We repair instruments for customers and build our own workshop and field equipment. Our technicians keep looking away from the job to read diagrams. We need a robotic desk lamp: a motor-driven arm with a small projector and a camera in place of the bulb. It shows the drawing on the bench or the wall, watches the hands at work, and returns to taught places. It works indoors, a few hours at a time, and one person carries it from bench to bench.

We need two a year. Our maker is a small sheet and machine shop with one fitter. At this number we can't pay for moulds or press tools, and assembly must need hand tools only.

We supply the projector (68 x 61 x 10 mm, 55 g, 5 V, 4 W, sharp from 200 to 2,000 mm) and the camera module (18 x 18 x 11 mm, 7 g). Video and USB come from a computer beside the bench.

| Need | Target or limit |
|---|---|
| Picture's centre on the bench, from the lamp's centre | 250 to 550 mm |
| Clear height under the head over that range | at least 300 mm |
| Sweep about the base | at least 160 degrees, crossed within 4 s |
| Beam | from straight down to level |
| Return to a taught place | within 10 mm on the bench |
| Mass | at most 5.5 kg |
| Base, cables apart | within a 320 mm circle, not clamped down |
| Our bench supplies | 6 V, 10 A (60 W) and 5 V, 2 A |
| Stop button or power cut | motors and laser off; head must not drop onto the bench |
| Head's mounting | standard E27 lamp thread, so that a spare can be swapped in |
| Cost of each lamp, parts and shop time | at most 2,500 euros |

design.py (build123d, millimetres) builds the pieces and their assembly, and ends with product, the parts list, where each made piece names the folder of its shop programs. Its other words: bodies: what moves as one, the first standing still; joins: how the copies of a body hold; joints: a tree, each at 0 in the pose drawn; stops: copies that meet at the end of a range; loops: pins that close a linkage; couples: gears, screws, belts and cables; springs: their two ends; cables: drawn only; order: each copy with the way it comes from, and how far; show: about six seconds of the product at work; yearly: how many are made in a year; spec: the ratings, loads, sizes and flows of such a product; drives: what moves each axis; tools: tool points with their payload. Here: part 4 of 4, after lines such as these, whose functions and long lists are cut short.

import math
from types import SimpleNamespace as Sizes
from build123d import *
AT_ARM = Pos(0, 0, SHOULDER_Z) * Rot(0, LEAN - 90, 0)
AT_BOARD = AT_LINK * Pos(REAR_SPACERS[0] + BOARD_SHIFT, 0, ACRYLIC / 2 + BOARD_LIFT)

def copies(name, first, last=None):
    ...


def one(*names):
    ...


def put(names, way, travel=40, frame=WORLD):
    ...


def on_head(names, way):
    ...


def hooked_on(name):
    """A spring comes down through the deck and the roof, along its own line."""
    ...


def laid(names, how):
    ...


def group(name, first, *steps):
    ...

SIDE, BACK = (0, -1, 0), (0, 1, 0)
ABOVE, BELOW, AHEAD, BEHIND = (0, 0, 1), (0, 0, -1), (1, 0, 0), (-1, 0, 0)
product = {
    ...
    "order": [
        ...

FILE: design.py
        group("rear link", "Rear bar-2", put(["Board spacer-1", "Bar spacer-3"], SIDE), put("Rear bar-1", SIDE), put("Bar bush-3", SIDE), put("Bar bush-4", BACK),
              put(copies("Board pillar", 2), ABOVE, 30, AT_BOARD), put("@board", ABOVE, 30, AT_BOARD), put(copies("Board screw", 2), ABOVE, 30, AT_BOARD)),
        put("@rear link", BACK, 80), put("Pivot cap-5", BACK), put("Pivot screw-5", BACK),
        # Both servos float 0.6 each way until their cheeks are fast and their splines have found the shaft's line; then their screws are tightened from outside.
        group("elbow servo", ["Large servo-2", "Large servo output-2"], put(copies("Case screw", 7, 12), SIDE)),
        group("near cheek", "Near cheek-1", put("@elbow servo", SIDE), put(copies("Flange screw", 4), SIDE), put(copies("Flange nut", 4), BACK)),
        put("@near cheek", SIDE), put(copies("Deck screw", 5, 8), SIDE),
        group("shoulder servo", ["Large servo-3", "Large servo output-3"], put(copies("Case screw", 13, 18), BACK)),
        group("far cheek", "Far cheek-1", put(copies("Servo spacer", 4), SIDE), put("@shoulder servo", SIDE, 60), put(copies("Spacer screw", 4), BACK), put(copies("Flange nut", 9, 12), SIDE)),
        put("@far cheek", BACK), put(copies("Deck screw", 9, 12), BACK),
        group("wrist servo", one("Wrist servo", "Wrist servo output"), put(copies("Case screw", 19, 22), SIDE)),

        group("forearm", "Forearm-1", put(["Elbow bush-1", "Elbow bush-3", "Insert-3"], SIDE), put(["Elbow bush-2", "Elbow bush-4", "Stud washer-3"], BACK), put("Spring stud-2", BACK),
              put("@wrist servo", SIDE), put(copies("Flange screw", 5, 8), SIDE), put(copies("Flange nut", 5, 8), BACK)),
        put("@forearm", ABOVE, 60), put(copies("Elbow pin", 2), SIDE, 50), put(["Pivot cap-1", "Pivot cap-3"], SIDE), put(["Pivot cap-2", "Pivot cap-4"], BACK),
        put(["Pivot screw-1", "Pivot screw-3"], SIDE), put(["Pivot screw-2", "Pivot screw-4"], BACK),
        group("socket", "Lamp holder-1", put(one("Pipe clip", "Clip liner"), BELOW), put("Socket collar-1", BELOW), put("Socket adapter-1", BELOW), put("Holder screw-1", BEHIND)),
        group("wrist", "Wrist plate-1", put("Wrist horn-1", SIDE), put(copies("Short screw", 4), SIDE), put("Spring stud-3", BACK), put("Stud nut-1", SIDE), put("@socket", AHEAD),
              put(copies("Clip screw", 2), SIDE), put(copies("Clip nut", 2), BACK)),
        put("@wrist", BACK), put("Spline screw-2", BACK),
        group("projector", "Carrier-1", on_head("Projector-1", BACK), on_head(copies("Projector screw", 4), SIDE), on_head("Thermal pad-1", BACK), on_head("Sink back-1", BACK),
              on_head("Sink side-1", BEHIND), on_head(copies("Head screw", 4), BEHIND), on_head("Sink side-2", AHEAD), on_head(copies("Head screw", 5, 8), AHEAD),
              put("Cable arm-1", ABOVE), put(copies("Head screw", 9, 12), ABOVE)),
        group("camera", "Camera horn-1", on_head("Camera-1", AHEAD), on_head(copies("Head screw", 15, 16), BEHIND)),
        group("camera bar", "Camera bar-1", on_head("Camera bracket-1", AHEAD)),
        group("head", "Swivel disc-1", put("Stop pin-1", ABOVE), put("Swivel screw-1", BELOW), put("Cap disc-1", ABOVE), put("Swivel washer-1", ABOVE), put("Wave washer-1", ABOVE), put("Swivel nut-1", ABOVE),
              put("Screw cap-1", ABOVE), put("Stem-1", BELOW), on_head("@projector", BACK), on_head("@camera bar", SIDE), on_head(copies("Slide washer", 2), SIDE),
              on_head(copies("Slide screw", 2), SIDE), on_head(one("Camera servo", "Camera servo output"), BEHIND), on_head(copies("Head screw", 17, 18), BEHIND),
              on_head(copies("Head nut", 2), AHEAD), on_head("@camera", AHEAD), on_head("Horn washer-1", AHEAD), on_head("Horn cap screw-1", AHEAD)),
        # The stop pin drives the head home in five turns, and the socket screw locks it; the holder is then turned in its clip until the stops lie right.
        # The plug, which would strike the wrist plate, goes on afterwards.
        put("@head", BELOW), put("Socket screw-1", AHEAD),
        put("Projector plug-1", ABOVE, 20), put(copies("Head screw", 13, 14), BELOW), on_head("Flex lead-1", ABOVE),
        put(one("Rope clamp", "Turnbuckle"), BACK), *laid(one("Wire loop"), "threaded"), put("Wrist spring-1", BACK), *[hooked_on(name) for name in ("elbow", "front", "rear")],
        *[put(name, ABOVE, 20, AT_BOARD) for name in copies("Servo plug", 5) + ["Power plug-1"]], put("USB plug-1", BEHIND, 10, AT_BOARD),
        group("video lead", "VGA socket-1", put("VGA plug-1", AHEAD, 10, AT_ARM)), put("@video lead", BELOW, 40, AT_ARM), put("Ferrite-1", BELOW, 40, AT_ARM), put("Camera ferrite-1", SIDE), put(one("Camera connector", "Tilt connector"), SIDE), put("Splice-1", ABOVE),
        *laid(one("Main conduit", "Elbow conduit", "Wrist conduit") + copies("Conduit sleeve", 2), "opened"),  # along their slits, which aren't drawn
        *laid(one("Plug tie", "Main tie", "Elbow tie", "Lead tie", "Conduit tie", "Neck tie", "Link tie", "Post tie", "Head tie") + copies("Bundle tie", 3), "tied"),
        put(["VGA plug-2", "Supply plug-1", *copies("Host plug", 2)], ABOVE), put(one("Stop switch", "Stop button"), ABOVE),
    ],
    "show": [
        {"light": True, "seconds": 0.4},
        {"move": {"base": -40, "shoulder": -45, "elbow": 12, "wrist": -12}, "seconds": 1.5},
        {"move": {"camera tilt": -30}, "seconds": 0.3},
        {"move": {"base": 0, "shoulder": 12, "elbow": 30, "wrist": -30, "camera tilt": 20}, "seconds": 1.6},
        {"move": {"base": 40, "shoulder": -20, "elbow": -10, "wrist": -80, "camera tilt": 0}, "seconds": 1.5},
        {"move": {"base": 0, "shoulder": 0, "elbow": 0, "wrist": 0}, "seconds": 1.5},
    ],
    "spec": {"grams": 4500, "volts": 6, "watts": 60},
}
